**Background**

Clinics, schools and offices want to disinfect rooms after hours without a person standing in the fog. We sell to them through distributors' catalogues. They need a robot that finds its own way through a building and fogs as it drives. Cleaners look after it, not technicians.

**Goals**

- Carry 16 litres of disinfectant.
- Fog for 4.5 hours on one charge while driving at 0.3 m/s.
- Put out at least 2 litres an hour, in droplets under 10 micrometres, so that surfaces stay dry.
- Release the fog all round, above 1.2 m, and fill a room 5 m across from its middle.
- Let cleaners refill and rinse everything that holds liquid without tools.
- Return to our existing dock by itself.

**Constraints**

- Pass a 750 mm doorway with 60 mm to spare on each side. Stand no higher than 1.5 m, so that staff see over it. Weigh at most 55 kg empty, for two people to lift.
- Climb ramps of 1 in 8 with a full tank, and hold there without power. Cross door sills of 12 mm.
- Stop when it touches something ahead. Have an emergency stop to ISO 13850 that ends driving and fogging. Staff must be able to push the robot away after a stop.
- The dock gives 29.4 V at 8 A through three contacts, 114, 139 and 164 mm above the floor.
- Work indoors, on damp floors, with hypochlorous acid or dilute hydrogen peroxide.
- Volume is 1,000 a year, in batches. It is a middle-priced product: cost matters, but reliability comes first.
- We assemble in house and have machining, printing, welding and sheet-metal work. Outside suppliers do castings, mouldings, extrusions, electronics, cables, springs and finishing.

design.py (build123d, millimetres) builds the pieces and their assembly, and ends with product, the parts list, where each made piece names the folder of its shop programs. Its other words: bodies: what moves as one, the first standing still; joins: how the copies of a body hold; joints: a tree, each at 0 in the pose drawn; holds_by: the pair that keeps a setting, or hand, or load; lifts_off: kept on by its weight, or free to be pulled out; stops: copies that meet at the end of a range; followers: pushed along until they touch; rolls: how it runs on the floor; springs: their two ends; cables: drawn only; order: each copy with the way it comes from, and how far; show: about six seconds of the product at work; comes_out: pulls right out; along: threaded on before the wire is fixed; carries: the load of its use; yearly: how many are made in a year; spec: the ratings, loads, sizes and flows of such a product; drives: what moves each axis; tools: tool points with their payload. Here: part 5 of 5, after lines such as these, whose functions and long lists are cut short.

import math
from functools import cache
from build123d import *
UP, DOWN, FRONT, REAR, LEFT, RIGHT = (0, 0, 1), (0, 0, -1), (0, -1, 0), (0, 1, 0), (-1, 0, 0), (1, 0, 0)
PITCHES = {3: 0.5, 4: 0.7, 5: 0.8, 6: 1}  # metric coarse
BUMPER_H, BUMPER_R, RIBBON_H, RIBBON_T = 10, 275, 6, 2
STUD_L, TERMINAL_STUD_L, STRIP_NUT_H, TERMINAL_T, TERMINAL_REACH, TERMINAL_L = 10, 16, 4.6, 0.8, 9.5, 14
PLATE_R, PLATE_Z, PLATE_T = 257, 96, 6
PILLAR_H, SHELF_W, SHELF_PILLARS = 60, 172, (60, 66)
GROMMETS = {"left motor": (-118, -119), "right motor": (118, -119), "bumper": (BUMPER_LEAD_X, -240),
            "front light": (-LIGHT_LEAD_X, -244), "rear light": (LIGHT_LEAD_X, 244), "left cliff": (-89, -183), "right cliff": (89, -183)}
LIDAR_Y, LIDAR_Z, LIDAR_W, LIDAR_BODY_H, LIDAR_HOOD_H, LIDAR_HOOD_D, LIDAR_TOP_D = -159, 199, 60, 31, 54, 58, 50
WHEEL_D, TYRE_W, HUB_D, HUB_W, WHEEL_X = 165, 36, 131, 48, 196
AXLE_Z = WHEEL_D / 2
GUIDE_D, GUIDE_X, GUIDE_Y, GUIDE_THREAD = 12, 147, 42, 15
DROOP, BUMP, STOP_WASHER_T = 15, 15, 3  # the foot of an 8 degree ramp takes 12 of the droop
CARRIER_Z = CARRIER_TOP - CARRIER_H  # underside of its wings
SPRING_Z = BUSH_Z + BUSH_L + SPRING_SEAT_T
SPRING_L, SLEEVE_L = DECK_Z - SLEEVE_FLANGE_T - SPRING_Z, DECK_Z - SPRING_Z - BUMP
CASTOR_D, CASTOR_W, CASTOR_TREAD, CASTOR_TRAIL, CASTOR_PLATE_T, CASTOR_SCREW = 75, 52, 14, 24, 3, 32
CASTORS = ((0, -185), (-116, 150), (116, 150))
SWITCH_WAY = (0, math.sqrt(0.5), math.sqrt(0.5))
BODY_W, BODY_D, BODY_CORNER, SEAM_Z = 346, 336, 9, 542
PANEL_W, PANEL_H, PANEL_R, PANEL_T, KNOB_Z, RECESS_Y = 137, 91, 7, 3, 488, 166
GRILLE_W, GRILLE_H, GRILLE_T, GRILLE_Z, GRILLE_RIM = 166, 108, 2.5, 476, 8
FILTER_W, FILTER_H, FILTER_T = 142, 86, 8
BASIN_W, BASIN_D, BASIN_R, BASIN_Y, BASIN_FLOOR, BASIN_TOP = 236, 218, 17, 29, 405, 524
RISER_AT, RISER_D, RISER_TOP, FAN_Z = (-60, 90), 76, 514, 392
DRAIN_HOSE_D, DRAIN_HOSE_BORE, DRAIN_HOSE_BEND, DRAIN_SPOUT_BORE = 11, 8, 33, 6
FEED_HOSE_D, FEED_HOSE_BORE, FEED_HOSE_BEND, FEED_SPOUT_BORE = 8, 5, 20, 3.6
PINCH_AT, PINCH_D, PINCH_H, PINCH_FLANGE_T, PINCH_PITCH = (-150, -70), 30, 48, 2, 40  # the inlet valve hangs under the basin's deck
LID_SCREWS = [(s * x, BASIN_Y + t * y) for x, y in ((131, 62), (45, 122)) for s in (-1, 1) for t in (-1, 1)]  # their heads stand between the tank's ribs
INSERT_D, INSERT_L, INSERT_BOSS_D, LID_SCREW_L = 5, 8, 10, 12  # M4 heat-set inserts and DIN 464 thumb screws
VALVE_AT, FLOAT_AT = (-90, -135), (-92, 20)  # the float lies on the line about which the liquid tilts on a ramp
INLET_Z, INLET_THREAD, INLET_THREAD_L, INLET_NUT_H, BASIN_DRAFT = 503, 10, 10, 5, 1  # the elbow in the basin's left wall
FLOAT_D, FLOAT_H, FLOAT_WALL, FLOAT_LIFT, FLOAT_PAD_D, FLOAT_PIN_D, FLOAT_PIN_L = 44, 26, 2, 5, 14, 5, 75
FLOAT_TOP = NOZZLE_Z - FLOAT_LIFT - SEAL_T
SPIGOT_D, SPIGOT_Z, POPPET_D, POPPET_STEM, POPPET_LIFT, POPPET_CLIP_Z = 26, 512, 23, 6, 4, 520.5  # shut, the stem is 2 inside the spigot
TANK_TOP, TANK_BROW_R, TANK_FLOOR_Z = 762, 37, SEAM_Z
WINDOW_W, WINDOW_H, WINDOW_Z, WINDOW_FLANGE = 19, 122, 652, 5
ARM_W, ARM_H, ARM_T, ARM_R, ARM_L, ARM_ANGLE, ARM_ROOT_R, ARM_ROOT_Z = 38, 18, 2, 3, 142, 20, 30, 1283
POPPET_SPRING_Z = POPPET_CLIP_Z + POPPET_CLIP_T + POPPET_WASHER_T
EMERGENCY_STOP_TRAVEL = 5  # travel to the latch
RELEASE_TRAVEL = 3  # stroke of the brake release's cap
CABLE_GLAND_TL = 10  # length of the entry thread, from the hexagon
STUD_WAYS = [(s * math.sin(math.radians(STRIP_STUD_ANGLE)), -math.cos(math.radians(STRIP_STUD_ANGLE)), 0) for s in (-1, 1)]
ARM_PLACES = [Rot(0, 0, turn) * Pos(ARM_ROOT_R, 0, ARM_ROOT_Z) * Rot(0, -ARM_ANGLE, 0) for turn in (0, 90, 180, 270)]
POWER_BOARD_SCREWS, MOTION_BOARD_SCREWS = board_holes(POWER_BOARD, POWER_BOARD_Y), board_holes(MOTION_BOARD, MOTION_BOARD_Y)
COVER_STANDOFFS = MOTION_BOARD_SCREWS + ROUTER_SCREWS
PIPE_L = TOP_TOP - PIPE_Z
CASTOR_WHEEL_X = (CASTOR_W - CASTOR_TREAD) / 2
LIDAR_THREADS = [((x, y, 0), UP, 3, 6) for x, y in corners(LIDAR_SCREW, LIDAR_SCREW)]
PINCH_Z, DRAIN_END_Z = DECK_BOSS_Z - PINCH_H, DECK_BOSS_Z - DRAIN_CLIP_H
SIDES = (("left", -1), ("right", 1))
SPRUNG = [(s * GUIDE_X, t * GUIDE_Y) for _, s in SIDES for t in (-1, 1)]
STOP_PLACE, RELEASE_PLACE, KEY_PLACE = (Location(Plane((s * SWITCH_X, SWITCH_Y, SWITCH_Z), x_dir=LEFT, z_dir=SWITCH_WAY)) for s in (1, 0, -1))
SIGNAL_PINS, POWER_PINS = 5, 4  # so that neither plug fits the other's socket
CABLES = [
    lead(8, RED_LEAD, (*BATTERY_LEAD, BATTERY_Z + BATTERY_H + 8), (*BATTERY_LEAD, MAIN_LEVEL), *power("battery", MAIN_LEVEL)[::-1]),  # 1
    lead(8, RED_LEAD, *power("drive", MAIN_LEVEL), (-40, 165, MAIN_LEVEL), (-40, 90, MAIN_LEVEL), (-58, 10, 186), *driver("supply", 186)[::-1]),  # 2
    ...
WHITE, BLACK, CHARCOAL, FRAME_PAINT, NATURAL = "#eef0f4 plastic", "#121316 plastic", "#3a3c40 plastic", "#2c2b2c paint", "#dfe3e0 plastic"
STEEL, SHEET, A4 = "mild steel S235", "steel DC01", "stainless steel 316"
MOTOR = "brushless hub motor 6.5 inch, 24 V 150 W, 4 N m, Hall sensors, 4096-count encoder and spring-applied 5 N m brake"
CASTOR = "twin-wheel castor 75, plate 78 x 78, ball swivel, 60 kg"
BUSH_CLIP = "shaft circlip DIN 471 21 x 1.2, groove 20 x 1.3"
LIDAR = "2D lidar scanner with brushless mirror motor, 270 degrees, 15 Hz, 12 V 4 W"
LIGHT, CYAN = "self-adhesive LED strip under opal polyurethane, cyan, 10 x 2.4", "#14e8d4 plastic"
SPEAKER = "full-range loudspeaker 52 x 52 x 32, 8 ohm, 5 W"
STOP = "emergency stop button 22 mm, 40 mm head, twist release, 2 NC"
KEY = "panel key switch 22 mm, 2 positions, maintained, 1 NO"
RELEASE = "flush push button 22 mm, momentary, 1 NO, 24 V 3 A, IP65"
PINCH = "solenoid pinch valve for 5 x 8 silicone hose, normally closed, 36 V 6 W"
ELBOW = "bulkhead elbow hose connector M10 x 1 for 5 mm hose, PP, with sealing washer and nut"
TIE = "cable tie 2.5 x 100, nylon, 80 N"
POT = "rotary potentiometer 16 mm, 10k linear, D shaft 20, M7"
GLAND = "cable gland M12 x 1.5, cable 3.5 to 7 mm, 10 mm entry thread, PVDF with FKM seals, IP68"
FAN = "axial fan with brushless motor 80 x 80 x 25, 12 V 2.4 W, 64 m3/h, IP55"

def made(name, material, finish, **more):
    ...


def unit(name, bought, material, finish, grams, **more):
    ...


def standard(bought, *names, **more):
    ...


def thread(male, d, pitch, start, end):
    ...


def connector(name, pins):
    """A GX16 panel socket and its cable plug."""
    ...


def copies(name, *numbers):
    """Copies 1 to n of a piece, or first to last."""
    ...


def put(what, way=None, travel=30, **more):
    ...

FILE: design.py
def group(name, way, travel, *steps):
    return [{"group": name, "steps": list(steps)}, put("@" + name, way, travel)]


def motor_fixed(n):
    return [f"Motor axle-{n}", f"Motor stator-{n}", f"Motor encoder-{n}", f"Motor brake coil-{n}", f"Motor brake armature-{n}",
            *copies("Motor windings", 2 * n - 1, 2 * n), *copies("Motor bearing inner ring", 2 * n - 1, 2 * n)]


def motor_turning(n):
    return [f"Motor hub-{n}", f"Motor cover-{n}", f"Motor magnet ring-{n}", f"Motor encoder ring-{n}", f"Motor brake lining-{n}", f"Tyre-{n}", *copies("Motor bearing outer ring", 2 * n - 1, 2 * n)]


def pair(name, n):
    return copies(name, 2 * n - 1, 2 * n)


WHEELS = [(n, side, s) for n, (side, s) in enumerate(SIDES, 1)]
CASTOR_NAMES = list(zip((1, 2, 3), ("front castor", "left castor", "right castor"), CASTORS))
PILLAR_THREADS = thread(False, 4, 0.7, 0, 10) + thread(False, 4, 0.7, PILLAR_H, PILLAR_H - 10)
WHEEL_SPEED = round(math.degrees(300 / AXLE_Z))  # 0.3 m/s
CONNECTORS = ("Signal", "Power")
COVER_STANDOFF_COPIES = copies("Board standoff", len(COVER_STANDOFFS))
SHELF_STANDOFF_COPIES = copies("Board standoff", len(COVER_STANDOFFS) + 1, len(COVER_STANDOFFS + POWER_BOARD_SCREWS))
INWARD = tuple(-v for v in SWITCH_WAY)

product = {
    "name": "Fogging disinfection robot",
    "yearly": 1000,
    "pieces": {
        **made("Main plate", STEEL, FRAME_PAINT), **made("Deck", STEEL, FRAME_PAINT), **made("Top plate", STEEL, FRAME_PAINT),
        **made("Cable duct", STEEL, FRAME_PAINT), **made("Duct grommet", "rubber EPDM", "black rubber"), **made("Post", "free-cutting steel 11SMnPb30", "blackened steel"),
        **made("Duct collar", "rubber EPDM", "black rubber"), **made("Drain pipe", "PVC", CHARCOAL),
        **made("Upright", STEEL, "zinc steel"), **made("Skirt bracket", STEEL, "zinc steel"), **made("Axle clamp", STEEL, "zinc steel"),
        **made("Battery tray", SHEET, FRAME_PAINT), **made("Battery cover", SHEET, "zinc steel"), **made("Battery pad", "foam", "dark grey foam"),
        **made("Shelf", SHEET, "zinc steel"), **made("Lidar bracket", SHEET, "zinc steel"), **made("Camera bracket", SHEET, "zinc steel"),
        **made("Carrier", "aluminium 6061-T6", "aluminium"), **made("Guide", "hardened shaft steel", "chrome"),
        **made("Spring", "spring steel", "blackened steel"), **made("Stop sleeve", "acetal (POM)", NATURAL),
        **made("Power board", "FR4", "green"), **made("Motion board", "FR4", "green"), **made("Fog board", "FR4", "green"),
        **made("Front shell", "ABS", WHITE), **made("Rear shell", "ABS", WHITE), **made("Hatch", "ABS", WHITE),
        **made("Bumper", "rubber EPDM", "black rubber"), **made("Camera bezel", "ABS", BLACK), **made("Charging strip", "phosphor bronze", "#6d7178 nickel"),
        **made("Upper ring", "ABS", WHITE), **made("Shoulder", "ABS", WHITE),
        **made("Sprayer housing", "ABS", WHITE), **made("Dowel", "stainless steel 303", "stainless steel"),
        **made("Knob panel", "acrylic", BLACK), **made("Knob", "ABS", WHITE), **made("Air inlet grille", "ABS", WHITE),
        **made("Air filter", "foam", "dark grey foam"),  # open-cell polyether, 45 pores an inch; it comes out with the grille, to be rinsed
        **made("Basin", "PP", NATURAL), **made("Basin lid", "PP", NATURAL), **made("Seal retainer", "PP", NATURAL),
        **made("Float", "PP", NATURAL), **made("Float pad", "silicone", "#c8553d rubber"),
        **made("Lid gasket", "foam", "dark grey foam"), **made("Outlet seal", "foam", "dark grey foam"),  # closed-cell EPDM sponge
        **made("Tank", "PP", WHITE), **made("Tank floor", "PP", WHITE),
        **made("Level window", "PP", "#151b24 plastic", set=True),
        **made("Poppet", "PP", NATURAL), **made("Poppet seal", "silicone", "#c8553d rubber"), **made("Poppet spring", "stainless steel 304", "stainless steel"),
        **made("Left tank cover", "PP", CHARCOAL), **made("Right tank cover", "PP", CHARCOAL),
        **made("Collar", "ABS", WHITE), **made("Mist tube", "PVC", WHITE), **made("Nozzle body", "ABS", WHITE), **made("Nozzle cap", "ABS", WHITE),

        **unit("Motor axle", MOTOR, "steel", "steel", 300), **unit("Motor stator", MOTOR, "laminated silicon steel", "steel", 680),
        **unit("Motor windings", MOTOR, "copper", "copper", 170), **unit("Motor encoder", MOTOR, "FR4", "green", 15),
        **unit("Motor encoder ring", MOTOR, "bonded ferrite", "black ferrite", 10), **unit("Motor bearing inner ring", MOTOR, "bearing steel", "steel", 13),
        **unit("Motor bearing outer ring", MOTOR, "bearing steel", "steel", 26), **unit("Motor magnet ring", MOTOR, "steel ring with neodymium magnets", "nickel", 320),
        **unit("Motor hub", MOTOR, "aluminium", FRAME_PAINT, 410), **unit("Motor cover", MOTOR, "aluminium", FRAME_PAINT, 160), **unit("Tyre", MOTOR, "rubber", "black rubber", 350),
        **unit("Motor brake coil", MOTOR, "steel with a copper coil", "steel", 210), **unit("Motor brake armature", MOTOR, "steel", "steel", 62),
        **unit("Motor brake lining", MOTOR, "friction lining", "#4a4038 plastic", 11),
        **unit("Castor plate", CASTOR, "zinc steel", "zinc steel", 220), **unit("Castor fork", CASTOR, "pa6", BLACK, 110), **unit("Castor wheel", CASTOR, "pa6 with a polyurethane tread", BLACK, 60),
        **unit("Ball bush", "linear ball bush 12 x 21 x 57, long, 657 N", "bearing steel", "ground steel", 80),
        **unit("Upper bush clip", BUSH_CLIP, "spring steel", "blackened spring steel", 1.4, flexible=True),
        **unit("Lower bush clip", BUSH_CLIP, "spring steel", "blackened spring steel", 1.4, flexible=True),
        **unit("Droop stop", "rubber washer 11.5 x 24 x 3", "rubber", "black rubber", 1.2),
        **unit("Guide washer", "heavy washer DIN 7349 M6, 17 x 3, zinc steel", "zinc steel", "zinc steel", 4.6),
        **unit("Lead clip", "nylon P-clip 6 mm, 10 wide, M4, black", "pa6", "black plastic", 0.65, flexible=True),
        **unit("Camera lead clip", "nylon P-clip 3.5 mm, 10 wide, M4, black", "pa6", "black plastic", 0.55, flexible=True),
        **unit("Cable tie", TIE, "pa66", "natural white nylon", 0.3, flexible=True),
        **unit("Cable bushing", "slit nylon snap bushing (grommet) for a 14 mm hole, 6 mm panel", "pa6", "black plastic", 0.5, flexible=True),
        **unit("Strip stud", "brass weld stud M4 x 10, capacitor discharge", "brass C260", "brass", 1, threads=thread(True, 4, 0.7, 2, STUD_L)),
        **unit("Terminal stud", "brass weld stud M4 x 16, capacitor discharge", "brass C260", "brass", 1.5, threads=thread(True, 4, 0.7, 2, TERMINAL_STUD_L)),
        **unit("Ring terminal", "right-angle ring terminal M4 for 2.5 mm2", "copper", "tin", 1.5),
        **unit("Battery", "lithium-ion battery pack 7S8P, 25.2 V 40 Ah, with protection board, 30 A fuse and thermistor", "pvc-sleeved cells", "#2a62b5 plastic", 4800),

        **unit("Wheel driver", "two-channel hub servo driver 24 V, 15 A a channel, 30 A peak, CAN", "aluminium", FRAME_PAINT, 430),
        **unit("Computer", "fanless navigation computer 12 V 20 W", "aluminium", "aluminium", 850),
        **unit("Router", "Wi-Fi, Bluetooth and 4G router 12 V 4 W", "steel", "#44505e paint", 240),
        **unit("Lidar body", LIDAR, "aluminium", FRAME_PAINT, 150, threads=[{"male": False, "d": d, "pitch": PITCHES[d], "from": at, "to": (*at[:2], depth)} for at, _, d, depth in LIDAR_THREADS]),
        **unit("Lidar hood", LIDAR, "infrared-clear polycarbonate", BLACK, 25), **unit("Lidar mirror", LIDAR, "aluminium", "chrome", 25),
        **unit("Camera", "USB marker camera module 32 x 32, 5 V 1 W", "FR4 and glass", "#22262c plastic", 18),
        **unit("Cliff sensor", "infrared distance sensor 40 to 300 mm, analogue, 5 V 0.1 W", "ABS", "black plastic", 3.6),
        **unit("Upper light strip", f"{LIGHT}, 24 V 5 W", "polyurethane", CYAN, 55, flexible=True),
        **unit("Lower light strip", f"{LIGHT}, 24 V 2.5 W", "polyurethane", CYAN, 28, flexible=True),
        **unit("Ribbon switch", "pressure-sensitive ribbon switch 6 x 2, 24 V, with 8k2 end resistor", "pvc", "yellow plastic", 18, flexible=True),
        **unit("Speaker frame", SPEAKER, "zinc steel", "zinc steel", 67), **unit("Speaker magnet", SPEAKER, "hard ferrite", "black ferrite", 37),
        **unit("Speaker cone", SPEAKER, "paper", "black paper", 1.4, flexible=True), **unit("Speaker terminals", SPEAKER, "tinned brass on fibre board", "tin", 0.4),
        **unit("Emergency stop body", STOP, "pa6", "yellow plastic", 14, threads=thread(True, 22, 1.5, -13, -0.5)), **unit("Emergency stop head", STOP, "pa6", "red plastic", 14),
        **unit("Emergency stop nut", STOP, "pa6", "grey plastic", 4, threads=thread(False, 22, 1.5, -8, -2)), **unit("Emergency stop contacts", STOP, "pa6", "grey plastic", 28),
        **unit("Key switch head", KEY, "pa6", "black plastic", 12, threads=thread(True, 22, 1.5, -2, -16)), **unit("Key switch lock", KEY, "zinc alloy", "chrome", 24),
        **unit("Key switch nut", KEY, "pa6", "grey plastic", 2.5, threads=thread(False, 22, 1.5, -2, -7)), **unit("Key switch contacts", KEY, "pa6", "grey plastic", 20),
        **unit("Brake release head", RELEASE, "pa6", "black plastic", 12, threads=thread(True, 22, 1.5, -2, -16)), **unit("Brake release button", RELEASE, "pa6", "#2a62b5 plastic", 2),
        **unit("Brake release nut", RELEASE, "pa6", "grey plastic", 2.5, threads=thread(False, 22, 1.5, -2, -7)), **unit("Brake release contacts", RELEASE, "pa6", "grey plastic", 20),
        **unit("Shelf pillar", "hexagon standoff M4 x 60, female-female, 7 across flats, brass", "brass", "brass", 20, threads=PILLAR_THREADS),
        **unit("Shoulder pillar", "hexagon standoff M4 x 60, female-female, 7 across flats, brass", "brass", "brass", 20, threads=PILLAR_THREADS),
        **unit("Strip nut", "flange nut M4, DIN 6923", "stainless steel 304", "stainless steel", 1.6, threads=thread(False, 4, 0.7, 0, STRIP_NUT_H)),
        **unit("Ring magnet", "ring magnet 15 x 10 x 3, magnetised along, neodymium", "neodymium magnet", "nickel", 2.2),
        **connector("Signal", SIGNAL_PINS), **connector("Power", POWER_PINS),
        **unit("Step up converter", "potted step-up converter 24 V to 36 V, 5 A", "aluminium", "aluminium", 290),
        **unit("Potentiometer body", POT, "zinc steel", "zinc steel", 6.5, threads=thread(True, 7, 0.75, 1, 7)), **unit("Potentiometer shaft", POT, "aluminium", "aluminium", 1.6),
        **unit("Potentiometer nut", POT, "nickel brass", "nickel", 0.8, threads=thread(False, 7, 0.75, 2, 4.5)),
        **unit("Gland body", GLAND, "PVDF", NATURAL, 3.3, threads=thread(True, 12, 1.5, 1, 1 - CABLE_GLAND_TL)), **unit("Gland seal", GLAND, "rubber FKM", "black", 0.6),
        **unit("Gland dome nut", GLAND, "PVDF", NATURAL, 2), **unit("Gland locknut", GLAND, "PVDF", NATURAL, 1.5, threads=thread(False, 12, 1.5, -2, -7)),
        **unit("Level switch", "two-float reed level switch M8 with sealing washer, 100 V 0.5 A", "PP", NATURAL, 18, threads=thread(True, 8, 1.25, 0, -12)),
        **unit("Inlet elbow", ELBOW, "PP", NATURAL, 3, threads=[{"male": True, "d": INLET_THREAD, "pitch": 1, "from": [0, 0, 0], "to": [-INLET_THREAD_L, 0, 0]}]),
        **unit("Inlet elbow nut", ELBOW, "PP", NATURAL, 0.4, threads=thread(False, INLET_THREAD, 1, 0, INLET_NUT_H)),
        **unit("Inlet valve body", PINCH, "stainless steel with a potted coil", "stainless steel", 150), **unit("Inlet valve plunger", PINCH, "stainless steel 430", "stainless steel", 16),
        **unit("Feed hose", "silicone hose 5 x 8", "silicone", "#e6e2d6 rubber", 9, tube=FEED_HOSE_D), **unit("Feed hose tie", TIE, "pa66", "natural white nylon", 0.3, flexible=True),
        **unit("Drain hose", "silicone hose 8 x 11", "silicone", "#e6e2d6 rubber", 21, tube=DRAIN_HOSE_D), **unit("Drain hose tie", TIE, "pa66", "natural white nylon", 0.3, flexible=True),
        **unit("Drain plug", "hose end plug for 8 mm hose, PP", "PP", "#c0281e plastic", 1.6), **unit("Drain hose clip", "snap-in pipe clip 11 mm, PP", "PP", NATURAL, 1.3),
        **unit("Strainer", "strainer disc 26 mm, PP with 0.3 mm mesh", "PP", NATURAL, 0.8),
        **unit("Lid screw", "knurled thumb screw DIN 464 M4 x 12", A4, "stainless steel", 9, threads=thread(True, 4, 0.7, 0, -LID_SCREW_L)),
        **unit("Atomizer", "two-head ultrasonic atomizer module 1.7 MHz, 36 V 60 W, 1.3 L/h, with dry-run cut-out", "stainless steel 304", "stainless steel", 290),
        **unit("Fan frame", FAN, "pbt, glass-filled", "black plastic", 43.5), **unit("Fan rotor", FAN, "pbt, glass-filled, on a steel ring magnet", "dark grey plastic", 30),
        **unit("Float pin", "taper grooved pin 5 x 75, half-length grooves, ISO 8745", "stainless steel 316", "stainless steel", 11.5),
        **unit("Poppet clip", "shaft circlip DIN 471 6 x 0.7, groove 5.7 x 0.8", "stainless steel 316", "stainless steel", 0.143, flexible=True),

        # The machine screws are bought with a nylon locking patch, which their standard names don't say
        **standard("ISO7380 M3x5", "Sensor bracket screw"), **standard("ISO7380 M3x6", "Speaker screw", "Board screw", "Lidar screw", "Cliff sensor screw"),
        **standard("ISO7380 M3x8", "Router screw"),
        **standard("ISO10511 M4", "Terminal nut", "Lead clip nut"), **standard("ISO7089 M4", "Lead clip washer"),
        **standard("ISO7380 M4x8", "Unit screw", "Shelf screw"), **standard("ISO7380 M4x8", "Shell screw", finish="#d9dbdf paint"),
        **standard("ISO7380 M4x8", "Deck screw", finish="blackened steel"), **standard("ISO7380 M4x12", "Lead clip screw", finish="blackened steel"),
        **standard("ISO7380 M4x10", "Shoulder screw", finish="#d9dbdf paint"), **standard("ISO7380 M4x12", "Pillar screw"),
        **standard("ISO7380 M5x8", "Castor screw", "Tray screw", "Cover screw"), **standard("ISO7380 M4x10", "Upright screw"),
        **standard("ISO7380 M5x10", "Skirt bracket screw"),
        **standard("ISO7380 M6x12", "Post foot screw"), **standard("ISO7380 M6x16", "Guide foot screw"),
        **standard("ISO7380 M6x16", "Guide head screw", finish="blackened steel"), **standard("ISO7089 M12", "Spring seat"),
        **standard("ISO4762 M6x25", "Clamp screw"),  # tightened to 3 N m
        **standard("TAPPING 2.9x16", "Camera screw"), **standard("TAPPING 3.5x13", "Hatch screw"), **standard("STANDOFF M3x8", "Board standoff"),

        # In the sprayer and on the top plate, all that the disinfectant or its fog can reach
        **standard("ISO7380 M4x16", "Ring screw", material=A4), **standard("ISO7380 M6x16", "Post head screw", material=A4),
        **standard("TAPPING 2.9x9.5", "Fog board screw", "Converter screw", "Retainer screw", material=A4), **standard("TAPPING 3.5x9.5", "Atomizer screw", "Fitting screw", material=A4),
        **standard("TAPPING 3.5x13", "Basin screw", "Collar screw", material=A4), **standard("INSERT M4x8", "Lid insert", material=A4),
        **standard("TAPPING 3.5x32", "Fan screw", material=A4), **standard("ISO7380 M5x12", "Dowel screw", material=A4),
        **standard("ISO4026 M3x8", "Knob screw", material=A4), **standard("ISO4032 M3", "Knob nut", material=A4),
        **standard("ISO4035 M8", "Level switch nut", material=A4), **standard("ISO7089 M6", "Poppet washer", material=A4),
        **standard("ORING 26x3.5", "Spigot O ring", material="silicone"), **standard("ORING 66x1.5", "Tube O ring", material="silicone"),
    },
    "bodies": {
        "frame": ["Main plate-1"],
        **{f"{side} carrier": [f"Carrier-{n}", f"Axle clamp-{n}", *copies("Clamp screw", 4 * n - 3, 4 * n), *motor_fixed(n),
                               *[copy for name in ("Ball bush", "Upper bush clip", "Lower bush clip", "Spring seat") for copy in pair(name, n)]] for n, side, _ in WHEELS},
        **{f"{side} wheel": motor_turning(n) for n, side, _ in WHEELS},
        **{name: [f"Castor fork-{n}"] for n, name, _ in CASTOR_NAMES},
        **{f"{name} {side} wheel": [f"Castor wheel-{2 * n - 2 + k}"] for n, name, _ in CASTOR_NAMES for k, side, _ in WHEELS},
        "lidar mirror": ["Lidar mirror-1"], "fan rotor": ["Fan rotor-1"], "knob": ["Knob-1", "Knob screw-1", "Knob nut-1", "Potentiometer shaft-1"],
        "tank": ["Tank-1", "Tank floor-1", "Level window-1", "Outlet seal-1", "Collar-1", *copies("Collar screw", 2), "Left tank cover-1", "Right tank cover-1",
                 "Mist tube-1", *copies("Tube O ring", 2), "Nozzle body-1", "Nozzle cap-1"],
        "poppet": ["Poppet-1", "Poppet seal-1", "Poppet washer-1", "Poppet clip-1"],
        "float": ["Float-1", "Float pad-1"], "stop button": ["Emergency stop head-1"], "key": ["Key switch lock-1"],
        "release button": ["Brake release button-1"], "valve plunger": ["Inlet valve plunger-1"],
    },
    "joins": [
        *[[duct, "Deck-1", "weld"] for duct in copies("Cable duct", 2)],  # MIG stitch welds
        *[[f"{name}-{n}", other, "press"] for n in (1, 2) for name, other in (("Duct grommet", "Deck-1"), ("Duct collar", "Top plate-1"))],
        ["Drain pipe-1", "Top plate-1", "glue"],  # polymer sealant
        *[[standoff, "Battery cover-1", "press"] for standoff in COVER_STANDOFF_COPIES], *[[standoff, "Shelf-1", "press"] for standoff in SHELF_STANDOFF_COPIES],
        *[[f"{stud}-{n}", f"Charging strip-{n}", "weld"] for n in (1, 2, 3) for stud in ("Strip stud", "Terminal stud")],
        *[[bushing, "Main plate-1", "snap"] for bushing in copies("Cable bushing", len(GROMMETS))],
        *[[f"Battery pad-{n}", "Battery tray-1", "glue"] for n in (1, 3, 4, 5, 6)], ["Battery pad-2", "Battery cover-1", "glue"],
        *[[f"{name} socket insert-1", f"{name} socket shell-1", "crimp"] for name in CONNECTORS],
        *[[f"{name} contacts-1", f"{name} head-1", "press"] for name in ("Key switch", "Brake release")],  # each latches on the barrel behind the panel, as sold
        ["Bumper-1", "Front shell-1", "glue"], ["Ribbon switch-1", "Front shell-1", "glue"],
        ["Lower light strip-1", "Front shell-1", "glue"], ["Lower light strip-2", "Rear shell-1", "glue"], ["Upper light strip-1", "Upper ring-1", "glue"],  # adhesive backs
        *[[f"Ring magnet-{n}", other, how] for n in (1, 2, 3, 4) for other, how in ((f"Dowel-{n}", "glue"), ("Top plate-1", "magnet"))],
        ["Knob panel-1", "Sprayer housing-1", "glue"], ["Air inlet grille-1", "Sprayer housing-1", "snap"], ["Air filter-1", "Air inlet grille-1", "glue"],
        ["Float pin-1", "Basin-1", "press"], ["Float pad-1", "Float-1", "press"], ["Poppet seal-1", "Poppet-1", "press"],
        *[[insert, "Basin-1", "press"] for insert in copies("Lid insert", len(LID_SCREWS))],  # set hot
        *[["Feed hose-1", other, "press"] for other in ("Basin-1", "Inlet elbow-1")], *[["Drain hose-1", other, "press"] for other in ("Basin-1", "Drain plug-1")],
        *[[tie, "Feed hose-1", "tie"] for tie in copies("Feed hose tie", 2)], ["Drain hose tie-1", "Drain hose-1", "tie"], ["Strainer-1", "Basin-1", "rests"],
        ["Poppet clip-1", "Poppet-1", "snap"],
        ["Tank floor-1", "Tank-1", "weld"],  # hot plate
        ["Level window-1", "Tank-1", "weld"],  # ultrasonic, on a shear joint
        ["Left tank cover-1", "Tank-1", "rests"], ["Right tank cover-1", "Tank-1", "rests"],
        *[[f"Tube O ring-{n}", other, "press"] for n, socket in ((1, "Tank floor-1"), (2, "Nozzle body-1")) for other in ("Mist tube-1", socket)],  # push fits, parted by hand
        ["Nozzle cap-1", "Nozzle body-1", "glue"],  # solvent cement
    ],
    "joints": [
        *[{"name": f"{side} suspension", "type": "slide", "on": "frame", "moves": f"{side} carrier", "at": [s * GUIDE_X, 0, CARRIER_Z], "axis": UP, "range": [-DROOP, BUMP]} for _, side, s in WHEELS],
        *[{"name": f"{side} wheel", "type": "hinge", "on": f"{side} carrier", "moves": f"{side} wheel", "at": [s * WHEEL_X, 0, AXLE_Z], "axis": RIGHT} for _, side, s in WHEELS],
        *[{"name": f"{name} swivel", "type": "hinge", "on": "frame", "moves": name, "at": [x, y, PLATE_Z], "axis": UP} for _, name, (x, y) in CASTOR_NAMES],
        *[{"name": f"{name} {side} wheel", "type": "hinge", "on": name, "moves": f"{name} {side} wheel", "at": [x + s * CASTOR_WHEEL_X, y + CASTOR_TRAIL, CASTOR_D / 2], "axis": RIGHT}
          for _, name, (x, y) in CASTOR_NAMES for _, side, s in WHEELS],
        {"name": "lidar scan", "type": "hinge", "on": "frame", "moves": "lidar mirror", "at": [0, LIDAR_Y, LIDAR_Z + LIDAR_BODY_H], "axis": UP},
        {"name": "fan", "type": "hinge", "on": "frame", "moves": "fan rotor", "at": [*RISER_AT, FAN_Z], "axis": UP},
        {"name": "fog knob", "type": "hinge", "on": "frame", "moves": "knob", "at": [0, -RECESS_Y, KNOB_Z], "axis": REAR, "range": [-240, 60], "holds_by": ["Potentiometer shaft-1", "Potentiometer body-1"]},
        {"name": "float", "type": "slide", "on": "frame", "moves": "float", "at": [*FLOAT_AT, FLOAT_TOP], "axis": UP, "range": [0, FLOAT_LIFT], "holds_by": "load"},
        {"name": "tank", "type": "slide", "on": "frame", "moves": "tank", "at": [0, 0, SEAM_Z], "axis": UP, "range": [0, 50], "lifts_off": True, "comes_out": True},
        {"name": "poppet", "type": "slide", "on": "tank", "moves": "poppet", "at": [*VALVE_AT, TANK_FLOOR_Z], "axis": UP, "range": [-POPPET_LIFT, 0]},
        {"name": "stop button", "type": "slide", "on": "frame", "moves": "stop button", "at": STOP_PLACE.position, "axis": INWARD, "range": [0, EMERGENCY_STOP_TRAVEL],
         "holds_by": ["Emergency stop head-1", "Emergency stop body-1"]},
        {"name": "key", "type": "hinge", "on": "frame", "moves": "key", "at": KEY_PLACE.position, "axis": SWITCH_WAY, "range": [-90, 0], "holds_by": ["Key switch lock-1", "Key switch head-1"]},
        {"name": "brake release", "type": "slide", "on": "frame", "moves": "release button", "at": RELEASE_PLACE.position, "axis": INWARD, "range": [0, RELEASE_TRAVEL],
         "holds_by": ["Brake release button-1", "Brake release head-1"]},  # its own spring keeps it out
        {"name": "inlet valve", "type": "slide", "on": "frame", "moves": "valve plunger", "at": [*PINCH_AT, PINCH_Z], "axis": DOWN, "range": [0, FEED_HOSE_BORE]},
    ],
    "stops": [
        *[{"joint": f"{side} suspension", "at": at, "between": [f"{moving}-{2 * n}", f"{fixed}-{2 * n}"]}
          for n, side, _ in WHEELS for at, moving, fixed in ((-DROOP, "Ball bush", "Droop stop"), (BUMP, "Spring seat", "Stop sleeve"))],
        {"joint": "float", "at": 0, "between": ["Float-1", "Float pin-1"]}, {"joint": "float", "at": FLOAT_LIFT, "between": ["Float pad-1", "Inlet elbow-1"]},
        {"joint": "tank", "at": 0, "between": ["Tank floor-1", "Sprayer housing-1"]}, {"joint": "poppet", "at": -POPPET_LIFT, "between": ["Poppet seal-1", "Tank floor-1"]},
    ],
    "followers": [{"joint": "poppet", "between": ["Poppet-1", "Basin-1"], "toward": -1}],  # the cup's pin holds it open; it shuts as the tank is lifted
    "springs": [{"copy": f"Spring-{n}", "from": ["left carrier" if x < 0 else "right carrier", [x, y, SPRING_Z]], "to": ["frame", [x, y, SPRING_Z + SPRING_L]]} for n, (x, y) in enumerate(SPRUNG, 1)]
               + [{"copy": "Poppet spring-1", "from": ["poppet", [*VALVE_AT, POPPET_SPRING_Z]], "to": ["tank", [*VALVE_AT, TANK_FLOOR_Z]]}],
    "drives": [
        *[{"joint": f"{side} wheel", "by": [f"Motor stator-{n}", f"Motor magnet ring-{n}"], "rated": 4, "peak": 12, "speed": WHEEL_SPEED, "brake": True} for n, side, _ in WHEELS],
        {"joint": "lidar scan", "by": ["Lidar body-1", "Lidar mirror-1"], "rated": 0.003, "peak": 0.01, "speed": 5400, "brake": False},
        {"joint": "fan", "by": ["Fan frame-1", "Fan rotor-1"], "rated": 0.004, "peak": 0.01, "speed": 18000, "brake": False},
        {"joint": "inlet valve", "by": ["Inlet valve body-1", "Inlet valve plunger-1"], "rated": 10, "peak": 15, "speed": 100, "brake": False},
    ],
    "rolls": {"along": FRONT, "wheels": [[f"{side} wheel", f"Tyre-{n}"] for n, side, _ in WHEELS]
              + [[f"{name} {side} wheel", f"Castor wheel-{2 * n - 2 + k}"] for n, name, _ in CASTOR_NAMES for k, side, _ in WHEELS]},
    "tools": [{"on": "Tank floor-1", "at": [0, 0, (SEAM_Z + WINDOW_Z + WINDOW_H / 2) / 2], "payload_kg": 16}],
    "carries": [{"on": ["Tank floor-1"], "newtons": 160}],
    # Rails (cable numbers as in CABLES):
    #   BAT 25.2 V (21 to 29.4), 24 A peak: battery with protection, fuse and thermistor, cable 1 (2 x 4 mm2, XT60), fuse F1 30 A.
    #   MAIN 25.2 V, 24 A peak: relay K1, held in by the key switch (cable 8).
    #   STOP 25.2 V, 40 mA, and 1.9 A for a moment: F8 3 A and the stop button's first NC contact (cable 9). It feeds K2's coil and the precharge switch.
    #   RUN 25.2 V, 21 A peak: relay K2, so the stop cuts drives, brakes and fog. Releasing the stop or turning the key leaves it dead.
    #     At the operator's reset the motion board raises PRIME, and Q2 precharges RUN through R8; C7 ends that within 1 s, whatever PRIME does.
    #     Against 3 W of standby RUN reaches 22.5 V in 0.2 s. The motion board reads it back, and only then arms K2 (Q1); it does not if RUN stayed live at a stop.
    #   DRIVE 25.2 V, 16 A peak: F2 20 A, cable 2 (2 x 4 mm2, XT60) to the wheel driver.
    #   BRAKE 25.2 V, 0.3 A: from DRIVE by F9 1 A and Q4, which needs both ARM and LIFT; or from BAT by F10 1 A and the brake release (cable 39).
    #   FOG 25.2 V, 5.4 A: F3 7.5 A, cables 24 and 26 through the GX16-4 on the right (two pins a pole) to the step-up converter.
    #   36 V, 3.7 A: step-up converter, cable 27 to the fog board, which makes 12 V 0.3 A and 5 V 20 mA from it.
    #   12 V, 3 A of 5: the power board's converter; cable 11 to the computer, which feeds lidar, cameras and speaker, and cable 12 to the router.
    #   AUX 25.2 V, 0.6 A: F6 1 A, cable 10 to the motion board, which switches the lights and makes 5 V and 3.3 V.
    #   CHARGE 29.4 V, 8 A: the strips (plus, dock sense, minus), cables 5 to 7, F4 10 A; relay K3 closes only when docked.
    #     A pack that its protection has cut off is charged where it stands: the dock's adapter plugs into J14 behind the hatch.
    #   At full fog: fog 136 W, inlet valve 1.5 W (held at half its volts), 12 V 34 W, AUX 12 W, wheels 11 W and brakes 7 W make 202 W; 90 % of 1008 Wh last 4.5 h.
    # Motors, brakes, sensors and their inputs:
    #   hub motors (19 A peak a phase), Hall sensors, encoders: wheel driver, cables 3 and 4 (3 x 1.5 mm2, 2 brake and 7 signal cores).
    #     Driver to motion board: CAN, cable 13. Motion board to computer: cable 14.
    #   brakes: power board, cables 37 and 38. The motion board raises LIFT once the driver reports that the motors hold, or for mapping by hand.
    #     While the brake release is held they lift whatever key, stop, relays and F1 do; the robot shuts down at 21 V, which leaves the charge for that.
    #     Without power they hold 121 N; the full robot asks 88 N on 8 degrees, and stops in about 35 mm on the level.
    #   lidar and its motor: computer, cable 16. Cameras: computer, cables 17 to 19. Speaker: computer, cable 20. Router: cable 15.
    #   stop button's second NC contact: cables 9 and 10 to the motion board. Cliff sensors: motion board, cables 35 and 36.
    #   bumper: motion board, cable 21; its end resistor tells a broken lead from a clear way.
    #   lights: Q1 and Q2 of the motion board, cables 34 and 23, and cables 10 and 22 to the rear.
    #   atomizers (1.7 A each): Q1 and Q2 of the fog board, cables 29 and 30. Fan: Q3 there, cable 31. Level switch: cable 32. Knob: cable 33.
    #   inlet valve (0.17 A): Q4 of the fog board, cable 40, in series with the level switch's upper contact, which also raises the alarm.
    #     It opens only within 2 degrees of level, while the robot fogs or is set to rinse, and is shut without power.
    #   fog board to motion board: cables 28 and 25 through the GX16-5 on the left.
    "cables": CABLES,
    "order": [
        put("Main plate-1"),
        *[put([f"Castor plate-{n}", f"Castor fork-{n}", *pair("Castor wheel", n)], DOWN) for n in (1, 2, 3)], put(copies("Castor screw", 12), DOWN),
        put("Battery tray-1", DOWN), put(copies("Tray screw", 4), DOWN),
        put(copies("Skirt bracket", 4), DOWN), put(copies("Skirt bracket screw", 8), DOWN),
        put(["Speaker frame-1", "Speaker magnet-1", "Speaker cone-1", "Speaker terminals-1"], DOWN, 45), put(copies("Speaker screw", 4), DOWN),
        put(copies("Cliff sensor", 2), DOWN), put(copies("Cliff sensor screw", 4), DOWN),
        put(copies("Upright", 4), UP), put(copies("Upright screw", 8), DOWN),
        put(copies("Guide", 4), UP), put(copies("Guide washer", 4), DOWN), put(copies("Guide foot screw", 4), DOWN), put(copies("Droop stop", 4), UP, 140),
        *[step for n, side, _ in WHEELS for step in (
            *group(f"{side} slider", UP, 165, put(f"Carrier-{n}"), put(pair("Ball bush", n), UP, 60),
                   put(pair("Upper bush clip", n), UP, 10), put(pair("Lower bush clip", n), DOWN, 10)),
            put(motor_fixed(n) + motor_turning(n), DOWN, 170))],
        put(copies("Axle clamp", 2), DOWN), put(copies("Clamp screw", 8), DOWN), put(copies("Cable bushing", len(GROMMETS)), UP),
        put(copies("Spring seat", 4), UP, 70), put(copies("Spring", 4), UP, 70), put(copies("Stop sleeve", 4), UP, 75),
        put("Battery pad-1", UP, 100), put(copies("Battery pad", 3, 6), UP, 100), put("Battery-1", UP, 100),
        *group("battery cover", UP, 40, put("Battery cover-1"), put(COVER_STANDOFF_COPIES, DOWN, 15), put("Battery pad-2", DOWN)), put(copies("Cover screw", 4), UP),
        put(["Motion board-1", "Router-1"], UP), put(copies("Board screw", 4) + copies("Router screw", 4), UP),
        put(["Wheel driver-1", "Computer-1"], UP), put(copies("Unit screw", 8), UP), put(copies("Cable tie", 2), in_place="tied"),
        put(copies("Shelf pillar", 4), UP), put(copies("Pillar screw", 4), DOWN),
        *group("shelf", UP, 30, put("Shelf-1"), put(SHELF_STANDOFF_COPIES, DOWN, 15)), put(copies("Shelf screw", 4), UP),
        put("Power board-1", UP), put(copies("Board screw", 5, 10), UP),
        *group("deck", UP, 70,
               put("Deck-1"), put(copies("Cable duct", 2), UP), put(copies("Post", 3), UP), put(copies("Post foot screw", 3), DOWN),
               put(copies("Duct grommet", 2), DOWN), put(copies("Lead clip screw", 6), UP), put(copies("Lead clip", 2) + copies("Camera lead clip", 4), DOWN),
               put(copies("Lead clip washer", 6), DOWN), put(copies("Lead clip nut", 6), DOWN),
               *group("lidar", DOWN, 65, put("Lidar bracket-1"), put(["Lidar body-1", "Lidar hood-1", "Lidar mirror-1"], UP, 40), put(copies("Lidar screw", 4), DOWN)),
               *[step for n, way in zip((1, 2, 3), (FRONT, RIGHT, LEFT)) for step in group(
                   f"camera {n}", DOWN, 30, put(f"Camera bracket-{n}"), put(f"Camera-{n}", way), put(f"Camera bezel-{n}", way),
                   put(copies("Camera screw", 4 * n - 3, 4 * n), tuple(-v for v in way)))],
               put(copies("Sensor bracket screw", 10), DOWN)),
        put(copies("Guide head screw", 4), UP), put(copies("Deck screw", 8), UP),  # the guides take their own places in the deck's clearance holes
        *group("top plate", UP, PIPE_L,
               put("Upper ring-1"), put("Top plate-1", UP, 70), put(copies("Shoulder pillar", 4), UP, 60), put(copies("Ring screw", 4), DOWN), put("Drain pipe-1", DOWN)),
        put(copies("Post head screw", 3), UP), put(copies("Duct collar", 2), UP), put("Upper light strip-1", UP),
        *group("shoulder", UP, 40,
               put("Shoulder-1"),
               put(["Emergency stop body-1", "Emergency stop head-1"], SWITCH_WAY), put("Emergency stop nut-1", INWARD, 15), put("Emergency stop contacts-1", INWARD, 10),
               *[step for name, moving in (("Key switch", "lock"), ("Brake release", "button")) for step in (
                   put([f"{name} head-1", f"{name} {moving}-1"], SWITCH_WAY), put(f"{name} nut-1", INWARD, 18), put(f"{name} contacts-1", INWARD, 10))]),
        put(copies("Shoulder screw", 4), UP, 70),
        # The leads are plugged while the frame is open. Each shell is held off to thread its own; the rear light is plugged through the hatch.
        *group("front shell", FRONT, 280,
               put("Front shell-1"),
               *[step for n in (1, 2, 3) for step in group(f"strip {n}", FRONT, 20, put(f"Charging strip-{n}"), put([f"Strip stud-{n}", f"Terminal stud-{n}"], REAR))],
               *[put(copies("Strip nut", 6)[k::2], tuple(-v for v in way), 18) for k, way in enumerate(STUD_WAYS)],
               *[put(copies(name, 3), tuple(-v for v in STUD_WAYS[0]), 15) for name in ("Ring terminal", "Terminal nut")],
               put("Ribbon switch-1", FRONT, 280), put("Bumper-1", FRONT, 280), put("Lower light strip-1", FRONT, 280)),
        put(copies("Shell screw", 8), FRONT, 40),
        *group("rear shell", REAR, 280, put("Rear shell-1"), put("Lower light strip-2", REAR, 280)),
        put(copies("Shell screw", 9, 12), REAR, 40), put("Hatch-1", REAR, 40), put(copies("Hatch screw", 4), REAR),
        *group("sprayer base", UP, 170,
               put("Sprayer housing-1"), put(copies("Dowel", 4), DOWN), put(copies("Dowel screw", 4), UP), put(copies("Ring magnet", 4), DOWN),
               *[put([f"{name} socket {part}-1" for part in ("shell", "insert", "pins")], UP) for name in CONNECTORS], put([f"{name} socket nut-1" for name in CONNECTORS], DOWN, 55),
               put(["Fog board-1", "Step up converter-1"], UP, 240), put(copies("Fog board screw", 4) + copies("Converter screw", 4), UP),
               *group("knob panel", FRONT, 30, put("Knob panel-1"), put(["Potentiometer body-1", "Potentiometer shaft-1"], REAR), put("Potentiometer nut-1", FRONT),
                      *group("knob", FRONT, 30, put("Knob-1"), put("Knob nut-1", REAR, 20)), put("Knob screw-1", RIGHT, 25)),
               *group("basin", UP, 250,
                      put("Basin-1"), put(copies("Lid insert", len(LID_SCREWS)), UP), put("Float pin-1", UP, 125),
                      *[put([f"Gland body-{n}", f"Gland seal-{n}"], DOWN) for n in (1, 2)], put(copies("Gland locknut", 2), UP, 125),
                      put("Level switch-1", UP, 135), put("Level switch nut-1", DOWN),
                      put(copies("Atomizer", 2), UP, 120), put(copies("Atomizer screw", 8), UP), put(copies("Gland dome nut", 2), DOWN),
                      put(["Fan frame-1", "Fan rotor-1"], DOWN), put(copies("Fan screw", 4), DOWN, 40),
                      *group("float", UP, 80, put("Float-1"), put("Float pad-1", UP, 10)),
                      put("Inlet elbow-1", path=[[28, 0, 0], [0, 0, 60]]), put("Inlet elbow nut-1", LEFT, 60),
                      put(["Inlet valve body-1", "Inlet valve plunger-1"], DOWN), put("Drain hose clip-1", DOWN), put(copies("Fitting screw", 3), DOWN, 70),
                      put(["Feed hose-1", "Drain hose-1"], in_place="threaded"), put([*copies("Feed hose tie", 2), "Drain hose tie-1"], in_place="tied"), put("Drain plug-1", LEFT),
                      put("Strainer-1", UP), put("Spigot O ring-1", UP, 15), put("Seal retainer-1", UP, 15), put(copies("Retainer screw", 2), UP),
                      *group("basin lid", UP, 50, put("Basin lid-1"), put("Lid gasket-1", DOWN, 50)),
                      put(copies("Lid screw", len(LID_SCREWS)), UP)),
               put(copies("Basin screw", 4), DOWN, 105),
               *group("grille", REAR, 20, put("Air inlet grille-1"), put("Air filter-1", FRONT)),
               *[put([f"{name} plug {part}-1" for part in ("body", "insert", "ring")], DOWN, 55) for name in CONNECTORS]),
        *group("tank", UP, 55,
               put("Tank-1"), put("Level window-1", REAR, 15), put("Collar-1", UP), put(copies("Collar screw", 2), DOWN),
               *group("tank floor", DOWN, 240,
                      put("Tank floor-1"), *group("poppet", UP, 45, put("Poppet-1"), put("Poppet seal-1", DOWN, 45)),
                      put("Poppet spring-1", DOWN, 40), put("Poppet washer-1", DOWN), put("Poppet clip-1", DOWN), put("Outlet seal-1", DOWN, 50))),
        *group("mist tube", UP, 110, put("Mist tube-1"), put("Tube O ring-1", DOWN, 15), put("Tube O ring-2", UP, 15)),
        *group("nozzle", UP, 35, put("Nozzle body-1"), put("Nozzle cap-1", UP, 60)),
        *[put(f"{side.title()} tank cover-1", path=[[0, 0, 15], [s * 200, 0, 0]]) for side, s in SIDES],
    ],
    "show": [
        {"move": {"key": -90}, "seconds": 0.4},
        {"light": True, "seconds": 0.3},
        {"move": {"fog knob": -200, "float": FLOAT_LIFT}, "seconds": 0.7},
        {"move": {"fog knob": 40, "fan": 720, "lidar scan": 720}, "seconds": 0.8},
        {"move": {"roll": 600, "fan": 3600, "lidar scan": 2880}, "seconds": 2, "steady": True},
        {"move": {"left suspension": 12, "right suspension": 12}, "seconds": 0.4},
        {"move": {"left suspension": 0, "right suspension": 0}, "seconds": 0.4},
        {"move": {"front castor swivel": 180, "left castor swivel": 180, "right castor swivel": -180, "fan": 4320, "lidar scan": 3600}, "seconds": 0.7},
        {"move": {"roll": 150, "fan": 6480, "lidar scan": 5040}, "seconds": 1.5, "steady": True},
    ],
    "spec": {
        "size": [2 * BUMPER_R, None, 1340], "grams": 48400, "volts": 25.2, "watts": 200, "run_hours": 4.5,
        "flows": [
            {"of": "air", "bar": 0.001, "in": [0, RECESS_Y - FILTER_T - 6, GRILLE_Z], "out": (ARM_PLACES[0] * Pos(ARM_L - 4, 0, 0)).position, "bore": 12},
            *[{"of": "water", "bar": 0.02, "in": [VALVE_AT[0] + 25, VALVE_AT[1], TANK_FLOOR_Z + 15], "out": [FLOAT_AT[0], FLOAT_AT[1] - 60, BASIN_FLOOR + 20],
               "open": {valve: 0}, "shut": {valve: travel}, "bore": 3} for valve, travel in (("float", FLOAT_LIFT), ("inlet valve", FEED_HOSE_BORE))],
        ],
    },
}
